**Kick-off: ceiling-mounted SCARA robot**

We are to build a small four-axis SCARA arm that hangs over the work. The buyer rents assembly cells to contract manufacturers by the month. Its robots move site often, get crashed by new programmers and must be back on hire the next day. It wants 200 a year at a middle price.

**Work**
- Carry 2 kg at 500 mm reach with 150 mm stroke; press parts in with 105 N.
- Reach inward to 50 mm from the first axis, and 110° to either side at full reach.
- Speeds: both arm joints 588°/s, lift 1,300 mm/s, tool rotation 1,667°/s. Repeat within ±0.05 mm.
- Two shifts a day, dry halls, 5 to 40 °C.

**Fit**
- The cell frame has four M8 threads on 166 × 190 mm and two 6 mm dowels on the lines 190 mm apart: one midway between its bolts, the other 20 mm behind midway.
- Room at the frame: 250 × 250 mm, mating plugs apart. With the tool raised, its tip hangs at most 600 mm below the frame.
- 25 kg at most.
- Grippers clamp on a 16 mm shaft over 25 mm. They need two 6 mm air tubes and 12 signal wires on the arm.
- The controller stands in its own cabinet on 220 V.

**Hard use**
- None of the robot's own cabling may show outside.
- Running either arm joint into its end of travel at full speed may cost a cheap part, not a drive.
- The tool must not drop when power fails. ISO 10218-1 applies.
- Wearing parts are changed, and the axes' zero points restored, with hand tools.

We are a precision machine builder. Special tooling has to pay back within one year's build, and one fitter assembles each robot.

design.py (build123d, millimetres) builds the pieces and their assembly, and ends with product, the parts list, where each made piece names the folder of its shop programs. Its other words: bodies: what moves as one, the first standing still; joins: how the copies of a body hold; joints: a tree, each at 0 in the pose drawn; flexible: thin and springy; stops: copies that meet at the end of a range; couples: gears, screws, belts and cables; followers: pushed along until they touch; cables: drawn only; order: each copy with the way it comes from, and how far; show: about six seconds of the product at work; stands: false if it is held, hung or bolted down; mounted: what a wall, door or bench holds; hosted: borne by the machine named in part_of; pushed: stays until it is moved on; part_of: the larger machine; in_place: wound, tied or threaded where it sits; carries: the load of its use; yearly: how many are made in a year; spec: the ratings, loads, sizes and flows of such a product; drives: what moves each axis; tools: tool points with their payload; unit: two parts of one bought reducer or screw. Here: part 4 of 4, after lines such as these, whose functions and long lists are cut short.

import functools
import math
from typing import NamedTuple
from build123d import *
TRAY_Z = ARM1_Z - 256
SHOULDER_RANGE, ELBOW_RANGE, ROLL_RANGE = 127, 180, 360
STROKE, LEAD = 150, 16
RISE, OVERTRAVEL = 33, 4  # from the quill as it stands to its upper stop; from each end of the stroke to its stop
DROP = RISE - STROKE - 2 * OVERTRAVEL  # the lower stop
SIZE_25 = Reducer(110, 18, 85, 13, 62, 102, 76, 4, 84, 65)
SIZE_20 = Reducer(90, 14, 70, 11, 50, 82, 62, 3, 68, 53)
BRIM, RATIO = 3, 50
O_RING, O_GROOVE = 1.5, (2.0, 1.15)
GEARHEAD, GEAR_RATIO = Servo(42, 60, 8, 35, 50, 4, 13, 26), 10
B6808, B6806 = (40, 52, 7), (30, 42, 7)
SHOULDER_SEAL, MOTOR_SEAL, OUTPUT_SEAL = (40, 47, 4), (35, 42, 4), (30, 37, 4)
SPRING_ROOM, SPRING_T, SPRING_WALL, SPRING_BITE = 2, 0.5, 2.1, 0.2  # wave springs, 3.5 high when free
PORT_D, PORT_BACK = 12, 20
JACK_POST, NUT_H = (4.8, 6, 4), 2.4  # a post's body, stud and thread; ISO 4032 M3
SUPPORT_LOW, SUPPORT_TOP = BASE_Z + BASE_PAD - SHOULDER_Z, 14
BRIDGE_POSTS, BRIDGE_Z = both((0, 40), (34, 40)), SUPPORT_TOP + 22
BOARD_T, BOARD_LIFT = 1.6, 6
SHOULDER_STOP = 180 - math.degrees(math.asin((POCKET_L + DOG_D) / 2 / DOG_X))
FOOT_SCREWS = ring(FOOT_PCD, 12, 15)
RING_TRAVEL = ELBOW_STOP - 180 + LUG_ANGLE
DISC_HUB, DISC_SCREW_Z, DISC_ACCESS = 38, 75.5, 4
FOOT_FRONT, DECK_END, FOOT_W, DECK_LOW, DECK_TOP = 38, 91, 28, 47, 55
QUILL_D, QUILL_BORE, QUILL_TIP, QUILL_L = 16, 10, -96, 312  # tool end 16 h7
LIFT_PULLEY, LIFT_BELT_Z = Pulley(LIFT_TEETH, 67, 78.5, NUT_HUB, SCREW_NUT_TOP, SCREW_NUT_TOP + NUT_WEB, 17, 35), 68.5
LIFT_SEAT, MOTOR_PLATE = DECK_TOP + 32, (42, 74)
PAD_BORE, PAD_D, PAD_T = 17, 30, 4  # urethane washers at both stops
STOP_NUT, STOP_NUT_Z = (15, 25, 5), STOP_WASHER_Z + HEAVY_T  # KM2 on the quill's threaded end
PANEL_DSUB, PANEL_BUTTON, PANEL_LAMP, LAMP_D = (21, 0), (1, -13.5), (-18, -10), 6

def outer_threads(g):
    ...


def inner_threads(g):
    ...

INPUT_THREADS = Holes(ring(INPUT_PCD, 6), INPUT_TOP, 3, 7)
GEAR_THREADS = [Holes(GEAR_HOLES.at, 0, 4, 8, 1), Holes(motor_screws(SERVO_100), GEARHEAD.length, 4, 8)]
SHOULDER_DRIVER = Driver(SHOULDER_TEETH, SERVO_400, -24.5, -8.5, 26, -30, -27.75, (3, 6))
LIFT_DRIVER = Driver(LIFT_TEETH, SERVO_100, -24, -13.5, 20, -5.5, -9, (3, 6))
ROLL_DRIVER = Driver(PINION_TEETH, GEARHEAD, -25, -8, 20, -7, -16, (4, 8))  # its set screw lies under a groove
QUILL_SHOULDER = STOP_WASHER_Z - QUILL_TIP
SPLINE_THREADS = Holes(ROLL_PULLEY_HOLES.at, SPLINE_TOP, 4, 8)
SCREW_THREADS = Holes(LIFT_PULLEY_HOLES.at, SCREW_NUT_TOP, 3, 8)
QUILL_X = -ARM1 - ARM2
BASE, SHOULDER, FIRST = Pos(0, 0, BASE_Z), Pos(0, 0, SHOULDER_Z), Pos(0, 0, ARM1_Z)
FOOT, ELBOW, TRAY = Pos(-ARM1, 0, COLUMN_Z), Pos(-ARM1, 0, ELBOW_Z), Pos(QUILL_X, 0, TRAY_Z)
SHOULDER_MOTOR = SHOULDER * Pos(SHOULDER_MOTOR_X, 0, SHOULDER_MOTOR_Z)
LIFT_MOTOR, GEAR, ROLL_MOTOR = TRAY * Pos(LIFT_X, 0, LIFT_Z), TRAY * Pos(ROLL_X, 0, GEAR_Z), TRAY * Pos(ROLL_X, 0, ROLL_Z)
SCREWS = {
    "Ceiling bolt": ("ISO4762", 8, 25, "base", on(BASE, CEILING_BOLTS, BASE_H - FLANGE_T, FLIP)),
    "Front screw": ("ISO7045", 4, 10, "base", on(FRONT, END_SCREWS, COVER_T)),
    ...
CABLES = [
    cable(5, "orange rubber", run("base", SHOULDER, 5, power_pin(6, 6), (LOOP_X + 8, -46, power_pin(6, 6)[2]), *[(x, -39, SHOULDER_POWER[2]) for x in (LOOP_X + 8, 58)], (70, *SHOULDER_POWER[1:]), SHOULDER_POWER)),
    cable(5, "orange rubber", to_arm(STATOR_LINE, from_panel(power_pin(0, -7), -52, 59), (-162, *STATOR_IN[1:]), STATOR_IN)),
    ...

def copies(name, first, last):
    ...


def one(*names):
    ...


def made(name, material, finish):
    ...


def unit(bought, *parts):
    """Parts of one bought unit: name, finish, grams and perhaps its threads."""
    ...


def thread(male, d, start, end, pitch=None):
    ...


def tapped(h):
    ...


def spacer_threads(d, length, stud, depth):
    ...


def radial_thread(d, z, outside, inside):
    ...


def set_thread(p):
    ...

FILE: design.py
def reducer(joint, g, bought, grams, *input_threads):
    return unit(bought, (f"{joint} bearing outer ring", "blackened steel", grams[0], tapped(outer_threads(g))), (f"{joint} bearing inner ring", "blackened steel", grams[1], tapped(inner_threads(g))),
                (f"{joint} flexspline", "steel", grams[2]), (f"{joint} circular spline", "steel", grams[3]), (f"{joint} wave generator", "steel", grams[4], *input_threads))


def reducer_parts(joint):
    return one(*[f"{joint} {part}" for part in ("bearing outer ring", "bearing inner ring", "flexspline", "circular spline", "wave generator")])


def bearing(name, k):
    return [f"{name} bearing inner-{k}", f"{name} bearing outer-{k}"]


ABOVE, BELOW, REARWARD, FORWARD = [0, 0, 1], [0, 0, -1], [1, 0, 0], [-1, 0, 0]


def put(names, way=None, travel=30):
    names = [names] if isinstance(names, str) else names
    return {"put": names, **({"from": way, "travel": travel} if way else {})}


def drive_in(name):
    """The step that drives the screws of that name along their own axis."""
    length, places = SCREWS[name][2], SCREWS[name][4]
    return put(copies(name, 1, len(places)), [round(v, 4) for v in Plane(places[0]).z_dir], length + 8)


def group(name, *steps):
    return {"group": name, "steps": list(steps)}


def motor_group(joint, plate, *more):
    parts = one(f"{joint} motor", f"{joint} motor rotor", f"{joint} encoder", *more)
    return group(f"{joint.lower()} motor", put(parts), put(plate, BELOW, 40), drive_in(f"{joint} motor screw"), put(f"{joint} motor pulley-1", BELOW, 35), drive_in(f"{joint} set screw"))


def earth(first, last, screw, travel):
    return put(copies("Earth tag", first, last), ABOVE, travel), put(copies("Earth washer", first, last), ABOVE, travel), drive_in(screw)


def hinge(name, carrier, moves, frame, **more):
    return {"name": name, "type": "hinge", "on": carrier, "moves": moves, "at": list(frame.position), "axis": ABOVE, **more}


ALLOY, SHEET, STAINLESS, STEEL, MILD, ACETAL = "aluminium 6061-T6", "aluminium 5052-H32", "stainless steel 304", "steel C45", "mild steel S235", "acetal (POM)"
HARD_PLATE, CLINCH_STEEL = "wear steel 450 HB", "hardened stainless steel A286"
GREY, SILVER = "#8e8e90 paint", "#a9a9ab paint"
PORT_THREAD = [thread(True, PORT_D, (0, 0, 0), (0, 0, -12), 1)]
BODIES = {
    "base": one("Base"),
    "first arm": one("First arm", "Arm lid", "Shoulder lid", "Harness clamp", "Column", "Dowel", "Shoulder bearing inner ring", "Shoulder circular spline", "Shoulder spline O-ring", "Elbow flange",
                     "Elbow bearing outer ring", "Elbow flexspline", "Elbow brim O-ring", "Elbow stator", "Rotor bearing outer", "Elbow wave spring", "Motor seal", "Motor cap", "Elbow encoder",
                     "Encoder cover", "Elbow tube", "Lead sleeve", "Stator socket", "Stator plug", "Encoder socket", "Encoder plug", "Stator tag", "Stator washer", "Buffer")
    + ["Input bearing outer-2", "Shoulder seal-2"] + copies("Earth tag", 4, 5) + copies("Earth washer", 4, 5) + copies("Grommet", 1, 2) + copies("Buffer plate", 1, 2),
    "second arm": one("Tray", "Elbow lid", "Output flange", "Output seal", "Elbow bearing inner ring", "Elbow circular spline", "Elbow spline O-ring", "Spline nut housing", "Screw nut housing", "Nut bracket",
                      "Roll belt", "Lift belt", "Lift motor", "Lift brake", "Lift encoder", "Motor plate", "Roll motor", "Roll encoder", "Gearhead", "Gearhead plate",
                      "Harness bracket", "Arm board", "Cover", "User panel", "Brake button", "Lamp", "Lamp nut")
    + ["Rotor bearing outer-2", "Harness clamp-2", "User socket-2", "User plug-2", "Earth tag-6", "Earth washer-6"] + copies("Dowel", 2, 4) + copies("Motor spacer", 1, 4)
    + copies("Board spacer", 5, 8) + copies("Air port", 3, 4) + copies("Lock nut", 3, 5) + copies("Jack post", 3, 4) + copies("Socket nut", 3, 4) + copies("Slot washer", 1, 4),
    "roll": one("Spline nut", "Roll pulley", "Stop pad"),
    "quill": one("Quill", "Stop collar", "Stop washer", "Stop nut"),
    "stop ring": one("Stop ring"),
    "shoulder input": one("Shoulder wave generator", "Shoulder pulley") + copies("Input bearing inner", 1, 2),
    "shoulder rotor": one("Shoulder motor rotor", "Shoulder motor pulley"),
    "elbow rotor": one("Elbow wave generator", "Rotor shaft", "Cam key", "Elbow rotor", "Elbow code disc") + copies("Rotor bearing inner", 1, 2),
    "screw nut": one("Screw nut", "Lift pulley", "Pulley pad"),
    "lift rotor": one("Lift motor rotor", "Lift motor pulley"),
    "gear output": one("Gearhead output", "Roll motor pulley"),
    "roll rotor": one("Roll motor rotor"),
}

product = {
    "name": "Ceiling-mounted SCARA robot, 500 mm reach",
    "yearly": 200,
    "pieces": {
        **made("Base", "aluminium A356", GREY), **made("Front cover", STAINLESS, "stainless steel"), **made("Rear panel", STAINLESS, "stainless steel"), **made("Top plate", SHEET, GREY),
        **made("Support plate", ALLOY, "aluminium"), **made("Shoulder pulley", ALLOY, "aluminium"), **made("Motor riser", ALLOY, "aluminium"), **made("Shoulder motor plate", MILD, "zinc steel"),
        **made("Tube bridge", SHEET, "aluminium"), **made("Shoulder tube", ACETAL, "white plastic"), **made("Battery board", "FR4", "green plastic"),
        **made("First arm", ALLOY, SILVER), **made("Arm lid", SHEET, SILVER), **made("Shoulder lid", SHEET, SILVER), **made("Harness clamp", ACETAL, "black plastic"),
        **made("Column", ALLOY, SILVER), **made("Elbow flange", ALLOY, SILVER), **made("Rotor shaft", STEEL, "steel"), **made("Motor cap", ALLOY, "aluminium"),
        **made("Encoder cover", ALLOY, "aluminium"), **made("Elbow tube", ACETAL, "white plastic"), **made("Output flange", STEEL, "steel"), **made("Stop ring", STEEL, "steel"),
        **made("Tray", ALLOY, GREY), **made("Elbow lid", SHEET, GREY), **made("Nut bracket", ALLOY, "aluminium"), **made("Gearhead plate", ALLOY, "aluminium"),
        **made("Roll pulley", ALLOY, "aluminium"), **made("Lift pulley", ALLOY, "aluminium"), **made("Motor plate", MILD, "zinc steel"),
        **made("Harness bracket", MILD, "zinc steel"), **made("Stop collar", STEEL, "steel"), **made("Arm board", "FR4", "green plastic"), **made("Cover", "ABS", "white plastic"),
        **made("User panel", STAINLESS, "stainless steel"), **made("Stop washer", HARD_PLATE, "zinc steel"),
        **made("Buffer", "rubber", "black rubber"), **made("Buffer plate", HARD_PLATE, "zinc steel"), **made("Stop dog", STEEL, "blackened steel"),
        **reducer("Shoulder", SIZE_25, "strain wave reducer, hat type size 25, 50:1, hollow shaft, with crossed-roller bearing", (480, 330, 140, 240, 390), tapped(INPUT_THREADS)),
        **reducer("Elbow", SIZE_20, "strain wave reducer, hat type size 20, 50:1, with crossed-roller bearing", (240, 180, 85, 145, 95)),
        **unit("AC servo motor 60 mm, 200 V 400 W, 1.27 N m, 5000 rpm, with 17-bit absolute encoder", ("Shoulder motor", "black paint", 790), ("Shoulder motor rotor", "steel", 320), ("Shoulder encoder", "black plastic", 90)),
        **unit("frameless AC servo motor 60 x 26, 200 V 200 W, 0.64 N m, 5000 rpm, with potted end turns", ("Elbow stator", "copper", 320), ("Elbow rotor", "steel", 90)),
        **unit("hollow-shaft absolute encoder, bore 30, 17-bit multi-turn, 5 V", ("Elbow encoder", "black plastic", 10),
               ("Elbow code disc", "aluminium", 17, radial_thread(3, DISC_SCREW_Z, DISC_HUB / 2, B6806[0] / 2))),
        **unit("AC servo motor 40 mm, 200 V 100 W, 0.32 N m, 5000 rpm, with 24 V 7 W spring-applied brake and 17-bit absolute encoder",
               ("Lift motor", "black paint", 290), ("Lift motor rotor", "steel", 120), ("Lift brake", "steel", 200), ("Lift encoder", "black plastic", 50)),
        **unit("AC servo motor 40 mm, 200 V 100 W, 0.32 N m, 5000 rpm, with 17-bit absolute encoder and planetary gearbox 42 mm, 10:1, 14 N m, 780 N radial",
               ("Roll motor", "black paint", 290), ("Roll motor rotor", "steel", 100), ("Roll encoder", "black plastic", 50),
               ("Gearhead", "aluminium", 290, [t for h in GEAR_THREADS for t in tapped(h)]), ("Gearhead output", "steel", 170)),
        **unit("ball screw spline shaft 16 x lead 16, hollow, ends machined to order, with rotary ball screw nut", ("Quill", "#55504e paint", 275, [thread(True, STOP_NUT[0], (0, 0, QUILL_L), (0, 0, QUILL_SHOULDER), 1)]),
               ("Screw nut", "steel", 210, tapped(SCREW_THREADS)), ("Screw nut housing", "steel", 170)),
        # the spline nut is sold with the quill as one matched set, but goes in at a step of its own
        **unit("rotary ball spline nut 16 with support bearing", ("Spline nut", "#55504e paint", 230, tapped(SPLINE_THREADS)), ("Spline nut housing", "steel", 170)),
        **unit("timing pulley 5GT, 36 teeth, flanged, bore 14 with keyway", ("Shoulder motor pulley", "aluminium", 115, set_thread(SHOULDER_DRIVER))),
        **unit("timing pulley 5GT, 28 teeth, flanged, bore 8 with keyway", ("Lift motor pulley", "aluminium", 52, set_thread(LIFT_DRIVER))),
        **unit("timing pulley 5GT, 24 teeth, flanged, bore 13 with keyway", ("Roll motor pulley", "steel", 130, set_thread(ROLL_DRIVER))),
        **unit("timing belt 360-5GT-15", ("Shoulder belt", "black rubber", 20)), **unit("timing belt 290-5GT-9", ("Lift belt", "black rubber", 10)),
        **unit("timing belt 410-5GT-15", ("Roll belt", "black rubber", 23)),
        **unit("ball bearing 6808-2RS, 40 x 52 x 7", ("Input bearing inner", "steel", 13), ("Input bearing outer", "steel", 20)),
        **unit("ball bearing 6806-2RS, 30 x 42 x 7", ("Rotor bearing inner", "steel", 10), ("Rotor bearing outer", "steel", 16)),
        **{f"{joint} wave spring": {"bought": f"bearing preload wave spring for a {size[1]} mm bore, free height 3.5, {newtons} N at {SPRING_ROOM}", "material": "spring steel", "finish": "steel", "grams": 1.2, "flexible": True}
           for joint, size, newtons in (("Shoulder", B6808, 140), ("Elbow", B6806, 100))},
        **{name: {"bought": "rotary shaft lip seal NBR %g x %g x %g" % size, "material": "rubber NBR", "finish": "black rubber", "grams": 5}
           for name, size in (("Shoulder seal", SHOULDER_SEAL), ("Motor seal", MOTOR_SEAL), ("Output seal", OUTPUT_SEAL))},
        **{f"{joint} {face} O-ring": {"bought": f"ORING {inside}x{O_RING}", "material": "rubber NBR"}
           for joint, g in (("Shoulder", SIZE_25), ("Elbow", SIZE_20)) for face, inside in (("brim", g.brim_o_ring), ("spline", g.spline_o_ring))},
        "Stop pad": {"bought": f"self-adhesive urethane washer {PAD_BORE} x {PAD_D} x {PAD_T}, 90 Shore A", "material": "TPU", "finish": "black rubber", "grams": 2.3},
        "Pulley pad": {"bought": f"urethane washer {PAD_BORE} x {LIFT_PULLEY.recess} x {PAD_T}, 90 Shore A", "material": "TPU", "finish": "black rubber", "grams": 3.5},
        **unit("lock nut KM2, M15 x 1, with locking insert", ("Stop nut", "blackened steel", 10, [thread(False, STOP_NUT[0], (0, 0, 0), (0, 0, STOP_NUT[2]), 1)])),
        **unit("parallel key DIN 6885 A 3 x 3 x 8", ("Cam key", "steel", 0.5)),
        "Dowel": {"bought": "ISO2338 4x12"}, "Socket nut": {"bought": "ISO4032 M3"}, "Slot washer": {"bought": "ISO7089 M4"},
        # the rear panel's clinch fasteners are of the hardened kind that is sold for stainless sheet
        "Clinch nut": {"bought": "CLINCH M3", "material": CLINCH_STEEL, "finish": "stainless steel"},
        "Earth stud": {"bought": "STUD M4x10", "material": CLINCH_STEEL, "finish": "stainless steel"}, "Earth nut": {"bought": "ISO4032 M4"}, **unit("serrated lock washer DIN 6798 A 4.3", ("Earth washer", "zinc steel", 0.2)),
        **unit("D-sub jack post M3, male-female", ("Jack post", "zinc steel", 1, spacer_threads(3, *JACK_POST))),
        **unit("hexagon spacer M4 x 22, male-female", ("Bridge spacer", "zinc steel", 7, spacer_threads(4, BRIDGE_Z - SUPPORT_TOP, 7, 9))),
        **unit("hexagon spacer M4 x 32, male-female", ("Motor spacer", "zinc steel", 10, spacer_threads(4, LIFT_SEAT - DECK_TOP, 7, 9))),
        **unit("hexagon spacer M3 x 6, male-female", ("Board spacer", "brass", 1, spacer_threads(3, BOARD_LIFT, 4.5, 5))),
        **unit("circular through-bulkhead connector with its inner plug, shell 28, 17 pins, 250 V 10 A, keyed", ("Power socket", "zinc steel", 65), ("Power plug", "black plastic", 25)),
        **unit("wire-to-wire connector, 4 poles, 250 V 9 A, keyed and latched, with screw foot", ("Stator socket", "white plastic", 3), ("Stator plug", "white plastic", 3)),
        **unit("wire-to-wire connector, 6 poles, 60 V 2 A, keyed and latched, with screw foot", ("Encoder socket", "black plastic", 2), ("Encoder plug", "black plastic", 2)),
        **unit("circular flange connector, shell 24, 19 sockets, shielded, 60 V 3 A, keyed", ("Signal socket", "zinc steel", 45)),
        **unit("D-sub socket, shell A, 26 poles, 60 V 3 A, with a latched plug at its back", ("User socket", "zinc steel", 10), ("User plug", "black plastic", 4)),
        **unit("push-in bulkhead union for 6 mm tube, M12 x 1", ("Air port", "steel", 12, PORT_THREAD)),
        **unit("push button, 12 mm, momentary, 36 V 2 A", ("Brake button", "black plastic", 7, PORT_THREAD)),
        **unit("panel lock nut M12 x 1", ("Lock nut", "steel", 1.5, [thread(False, PORT_D, (0, 0, 0), (0, 0, 3), 1)])),
        **unit("LED indicator M6 x 0.5, 24 V 10 mA", ("Lamp", "orange plastic", 2, [thread(True, LAMP_D, (0, 0, 0), (0, 0, -8), 0.5)])),
        **unit("panel lock nut M6 x 0.5", ("Lamp nut", "steel", 0.6, [thread(False, LAMP_D, (0, 0, 0), (0, 0, 3), 0.5)])),
        "Grommet": {"bought": "cable grommet for a 7 mm hole in a 6 mm wall", "material": "rubber NBR", "finish": "black rubber", "grams": 0.2},
        "Lead sleeve": {"bought": "cable sleeve 5.5 x 13", "material": "silicone", "finish": "black rubber", "grams": 0.1},
        **unit("crimp ring terminal M4, 90 degrees, 1.5 mm2", ("Earth tag", "brass", 1)),
        **unit("crimp ring terminal M3, 90 degrees, 1 mm2", ("Stator tag", "brass", 0.6)), **unit("serrated lock washer DIN 6798 A 3.2", ("Stator washer", "zinc steel", 0.1)),
        **{name: {"bought": f"{standard} M{d}x{length}"} for name, (standard, d, length, _, _) in SCREWS.items()},
        "Ceiling bolt": {"bought": "ISO4762 M8x25", "finish": "blackened steel", "hosted": True},
    },
    "bodies": {body: names + [copy for name, s in SCREWS.items() if s[3] == body for copy in copies(name, 1, len(s[4]))] for body, names in BODIES.items()},
    "joins": [[a, b, "press"] for a, b in (
        *[(inner, shaft) for name, shaft in (("Input", "Shoulder wave generator-1"), ("Rotor", "Rotor shaft-1")) for inner in copies(f"{name} bearing inner", 1, 2)],
        ("Shoulder seal-1", "Support plate-1"), ("Shoulder seal-2", "First arm-1"), ("Motor seal-1", "Elbow flange-1"), ("Output seal-1", "Output flange-1"),
        ("Elbow stator-1", "Elbow flange-1"), ("Lead sleeve-1", "Motor cap-1"), ("Pulley pad-1", "Lift pulley-1"),
        ("Dowel-1", "Column-1"), ("Dowel-2", "Output flange-1"), ("Dowel-3", "Tray-1"), ("Dowel-4", "Tray-1"), ("Dowel-5", "Base-1"), ("Dowel-6", "Base-1"),
        *[(insert, "Rear panel-1") for insert in copies("Clinch nut", 1, 8) + ["Earth stud-1"]])]
    + [[a, b, "glue"] for a, b in (("Elbow rotor-1", "Rotor shaft-1"), ("Buffer-1", "Buffer plate-1"), ("Buffer-1", "Buffer plate-2"), ("Stop pad-1", "Spline nut-1"))]
    + [["Stop collar-1", "Quill-1", "clamp"]],
    "joints": [
        hinge("shoulder", "base", "first arm", SHOULDER, range=[-SHOULDER_RANGE, SHOULDER_RANGE]),
        hinge("elbow", "first arm", "second arm", ELBOW, range=[-ELBOW_RANGE, ELBOW_RANGE]),
        hinge("roll", "second arm", "roll", TRAY, range=[-ROLL_RANGE, ROLL_RANGE]),
        {**hinge("lift", "roll", "quill", TRAY, range=[DROP, RISE]), "type": "slide"},  # from pad to pad; the working STROKE ends OVERTRAVEL short of each
        hinge("shoulder input", "base", "shoulder input", SHOULDER), hinge("shoulder rotor", "base", "shoulder rotor", SHOULDER_MOTOR),
        hinge("elbow rotor", "first arm", "elbow rotor", ELBOW), hinge("stop ring", "second arm", "stop ring", ELBOW, range=[-RING_TRAVEL, RING_TRAVEL]),
        hinge("screw nut", "second arm", "screw nut", TRAY * Pos(0, 0, DECK_TOP)), hinge("lift rotor", "second arm", "lift rotor", LIFT_MOTOR),
        hinge("gear output", "second arm", "gear output", GEAR), hinge("roll rotor", "second arm", "roll rotor", ROLL_MOTOR),
    ],
    "stops": [{"joint": "lift", "at": RISE, "between": one("Stop collar", "Stop pad")}, {"joint": "lift", "at": DROP, "between": one("Stop washer", "Pulley pad")},
              *[{"joint": "stop ring", "at": side * RING_TRAVEL, "between": one("Stop ring", "Output flange")} for side in (1, -1)],
              *[{"joint": "shoulder", "at": side * SHOULDER_STOP, "between": ["Stop dog-1", f"Buffer plate-{k}"]} for side, k in ((1, 1), (-1, 2))]],
    "followers": [{"joint": "stop ring", "between": one("Stop ring", "Elbow flange"), "pushed": True}],
    "couples": [  # with the flexspline held, the circular spline turns once in RATIO + 1 turns of the input
        {"follows": "shoulder input", "drive": "shoulder", "ratio": RATIO + 1, "between": one("Shoulder wave generator", "Shoulder circular spline"), "unit": True},
        {"follows": "shoulder rotor", "drive": "shoulder input", "between": one("Shoulder motor pulley", "Shoulder pulley"), "belt": "Shoulder belt-1"},
        {"follows": "elbow rotor", "drive": "elbow", "ratio": RATIO + 1, "between": one("Elbow wave generator", "Elbow circular spline"), "unit": True},
        {"follows": "screw nut", "drive": "lift", "ratio": -360 / LEAD, "between": one("Screw nut", "Quill"), "unit": True},
        {"follows": "lift rotor", "drive": "screw nut", "between": one("Lift motor pulley", "Lift pulley"), "belt": "Lift belt-1"},
        {"follows": "gear output", "drive": "roll", "between": one("Roll motor pulley", "Roll pulley"), "belt": "Roll belt-1"},
        {"follows": "roll rotor", "drive": "gear output", "ratio": GEAR_RATIO, "between": one("Roll motor rotor", "Gearhead output"), "unit": True},
    ],
    "drives": [  # the drivers hold the shoulder, and the elbow's peak, to the reducers' own ratings
        {"joint": "shoulder", "by": one("Shoulder motor", "Shoulder motor rotor"), "rated": 39, "peak": 98, "speed": 588, "brake": False},
        {"joint": "elbow", "by": one("Elbow stator", "Elbow rotor"), "rated": 24, "peak": 56, "speed": 588, "brake": False},
        {"joint": "lift", "by": one("Lift motor", "Lift motor rotor"), "rated": 105, "peak": 315, "speed": 1300, "brake": True, "with": "roll"},
        {"joint": "roll", "by": one("Roll motor", "Roll motor rotor"), "rated": 5, "peak": 15, "speed": 1667, "brake": False},
    ],
    "tools": [{"on": "Quill-1", "at": [QUILL_X, 0, TRAY_Z + QUILL_TIP], "payload_kg": 2}],
    "carries": [{"on": ["Quill-1"], "newtons": 20}],
    "cables": CABLES,
    "order": [
        put("Base-1"), put(copies("Dowel", 5, 6), ABOVE),
        group("support", put("Support plate-1"), put("Shoulder seal-1", BELOW)),
        group("shoulder drive", put(reducer_parts("Shoulder")), put(bearing("Input", 1), ABOVE), put(bearing("Input", 2), BELOW), put("Shoulder wave spring-1", ABOVE),
              put("Shoulder brim O-ring-1", ABOVE), put("Shoulder spline O-ring-1", BELOW), put("@support", ABOVE), drive_in("Shoulder ring screw"),
              put("Shoulder pulley-1", ABOVE), drive_in("Shoulder pulley screw")),
        put("@shoulder drive", ABOVE, 200), drive_in("Support screw"),
        put("Stop dog-1", ABOVE, 165), drive_in("Dog screw"),
        *earth(1, 3, "Base earth screw", 145), put(copies("Motor riser", 1, 2), ABOVE, 150),
        motor_group("Shoulder", "Shoulder motor plate-1"), put("@shoulder motor", ABOVE, 140), {"put": ["Shoulder belt-1"], "in_place": "wound"}, drive_in("Riser screw"),
        put(copies("Bridge spacer", 1, 4), ABOVE), put("Tube bridge-1", FORWARD, 125), drive_in("Bridge screw"), put("Shoulder tube-1", ABOVE, 200), drive_in("Tube screw"),
        put(copies("Board spacer", 1, 4), ABOVE), put("Battery board-1", ABOVE, 100), drive_in("Battery board screw"),
        group("buffer", put("Buffer-1"), put("Buffer plate-1", [0, -1, 0], 10), put("Buffer plate-2", [0, 1, 0], 10)),
        group("first arm", put("First arm-1"), put("Shoulder seal-2", ABOVE, 40), put("@buffer", ABOVE)),
        put("@first arm", BELOW, 50), drive_in("Shoulder output screw"),
        group("rotor shaft", put("Rotor shaft-1"), put("Cam key-1", REARWARD, 10)),
        # the can is heated to take the stator, and has cooled before the seal goes in
        group("motor can", put("Elbow flange-1"), put("Elbow stator-1", ABOVE, 50), drive_in("Stator screw"), put("Motor seal-1", BELOW),
              put("Stator tag-1", ABOVE), put("Stator washer-1", ABOVE), drive_in("Stator earth screw")),
        group("motor cap", put("Motor cap-1"), put("Lead sleeve-1", ABOVE)),
        group("encoder cover", put("Encoder cover-1"), put(copies("Grommet", 1, 2), ABOVE, 12)),
        group("output", put("Output flange-1"), put("Output seal-1", ABOVE), put("Dowel-2", BELOW), put("Stop ring-1", ABOVE)),

        group("elbow drive", put(reducer_parts("Elbow")), put("@rotor shaft", ABOVE, 50), put(bearing("Rotor", 2), BELOW), put("Elbow brim O-ring-1", ABOVE, 85),
              put("@motor can", ABOVE, 95), drive_in("Elbow ring screw"), put("Elbow rotor-1", ABOVE, 70), put(bearing("Rotor", 1), ABOVE), put("Elbow wave spring-1", ABOVE),
              put("@motor cap", ABOVE, 40), put(one("Elbow encoder", "Elbow code disc"), ABOVE), drive_in("Encoder screw"), put("Disc screw-1", REARWARD, 25),
              put("Elbow spline O-ring-1", BELOW), put("@output", BELOW, 35), drive_in("Elbow output screw"), put("@encoder cover", ABOVE), drive_in("Can screw"),
              put("Elbow tube-1", ABOVE, 140), drive_in("Elbow tube screw"),
              put("Column-1", ABOVE, 95), *[{"put": [f"Foot screw-{k}"], "path": [[0, 0, 18], [x / 4, y / 4, 0]]} for k, (x, y) in enumerate(FOOT_SCREWS, 1)], put("Dowel-1", ABOVE)),
        put("@elbow drive", BELOW), drive_in("Column screw"),
        group("nut bracket", put("Nut bracket-1"), put(copies("Motor spacer", 1, 4), ABOVE)),
        group("roll motor", put(one("Roll motor", "Roll motor rotor", "Roll encoder", "Gearhead", "Gearhead output")), drive_in("Roll motor screw"),
              put("Gearhead plate-1", BELOW, 45), drive_in("Gearhead screw"), put("Roll motor pulley-1", BELOW, 35), put("Roll set screw-1", REARWARD, 20),
              {"put": ["Roll belt-1"], "path": [[35, 0, 0], [0, 0, -30]]}),
        motor_group("Lift", "Motor plate-1", "Lift brake"),
        group("harness bracket", put("Harness bracket-1"), put(copies("Board spacer", 5, 8), FORWARD, 12), put("Arm board-1", FORWARD, 80), drive_in("Arm board screw")),
        group("second arm", put("Tray-1"), put(copies("Dowel", 3, 4), ABOVE), drive_in("Neck screw"), put(one("Spline nut", "Spline nut housing"), ABOVE, 70), drive_in("Spline housing screw"),
              put("Roll pulley-1", ABOVE), drive_in("Roll pulley screw"), put("@roll motor", ABOVE, 70),
              put("@nut bracket", ABOVE, 150), drive_in("Nut bracket screw"), drive_in("Roll tension screw"), put(copies("Slot washer", 1, 4), ABOVE), drive_in("Roll plate screw"),
              put(one("Quill", "Screw nut", "Screw nut housing"), ABOVE, 185), drive_in("Nut housing screw"), put("Lift pulley-1", ABOVE, 150), drive_in("Lift pulley screw"),
              put("Stop pad-1", BELOW, 80), put("Stop collar-1", BELOW, 45), drive_in("Collar screw"), put("Pulley pad-1", ABOVE, 145),
              put("Stop washer-1", ABOVE, 15), put("Stop nut-1", ABOVE, 12),
              put("@lift motor", ABOVE, 50), {"put": ["Lift belt-1"], "in_place": "wound"}, drive_in("Lift plate screw"),
              *earth(6, 6, "Tray earth screw", 30), put("@harness bracket", ABOVE), drive_in("Bracket screw")),
        put("@second arm", BELOW, 40), drive_in("Tray screw"),
        put("Harness clamp-3", FORWARD, 15), drive_in("Bridge clamp screw"), put("Harness clamp-2", FORWARD, 15), drive_in("Bracket clamp screw"),
        put(one("Stator socket", "Stator plug"), ABOVE, 50), put(one("Encoder socket", "Encoder plug"), ABOVE, 50), drive_in("Connector screw"),
        *earth(4, 5, "Arm earth screw", 45), put("Harness clamp-1", ABOVE, 50), drive_in("Arm clamp screw"), put("Arm lid-1", ABOVE, 5), drive_in("Arm lid screw"),
        put("Shoulder lid-1", BELOW), drive_in("Shoulder lid screw"), put("Elbow lid-1", BELOW), drive_in("Elbow lid screw"),
        put("Cover-1", ABOVE, 190),
        group("user panel", put("User panel-1"), put(copies("Air port", 3, 4) + ["Brake button-1", "Lamp-1"], ABOVE), put(["User socket-2", "User plug-2"], ABOVE), put(copies("Jack post", 3, 4), ABOVE),
              put(copies("Lock nut", 3, 5) + copies("Socket nut", 3, 4) + ["Lamp nut-1"], BELOW)),
        put("@user panel", ABOVE), drive_in("Panel screw"),
        group("rear panel", put("Rear panel-1"), put(copies("Clinch nut", 1, 8), FORWARD), put(copies("Air port", 1, 2) + one("Signal socket", "Earth stud"), REARWARD),
              put(one("Power socket", "Power plug"), REARWARD, 50), put(one("User socket", "User plug"), REARWARD), drive_in("Socket screw"), put(copies("Jack post", 1, 2), REARWARD),
              put(copies("Lock nut", 1, 2) + copies("Socket nut", 1, 2) + ["Earth tag-7"], FORWARD), put("Earth washer-7", FORWARD), put("Earth nut-1", FORWARD)),
        put("@rear panel", REARWARD, 50), drive_in("Rear screw"), put("Front cover-1", FORWARD), drive_in("Front screw"), put("Top plate-1", ABOVE), drive_in("Top screw"), drive_in("Ceiling bolt"),
    ],
    "show": [
        {"move": {"shoulder": -65, "elbow": -50, "lift": 25}, "seconds": 1},
        {"move": {"lift": -110, "roll": 90}, "seconds": 0.7}, {"move": {"lift": 25}, "seconds": 0.6},
        {"move": {"shoulder": 70, "elbow": 165, "roll": -180}, "seconds": 1.6},
        {"move": {"lift": -110}, "seconds": 0.6}, {"move": {"lift": 25}, "seconds": 0.6},
        {"move": {"shoulder": 0, "elbow": 0, "lift": 0, "roll": 0}, "seconds": 1.2},
    ],
    "stands": False, "mounted": ["Base-1"] + copies("Ceiling bolt", 1, 2), "part_of": "overhead frame of a work cell",
    "spec": {
        "grams": 18000,
        "volts": 220,  # at the controller; the motors get 200 V from its drivers
        "loads": [{"on": "Quill-1", "newtons": 105, "way": ABOVE, "at": [QUILL_X, 0, TRAY_Z + QUILL_TIP]}],  # pressing a part in
    },
}
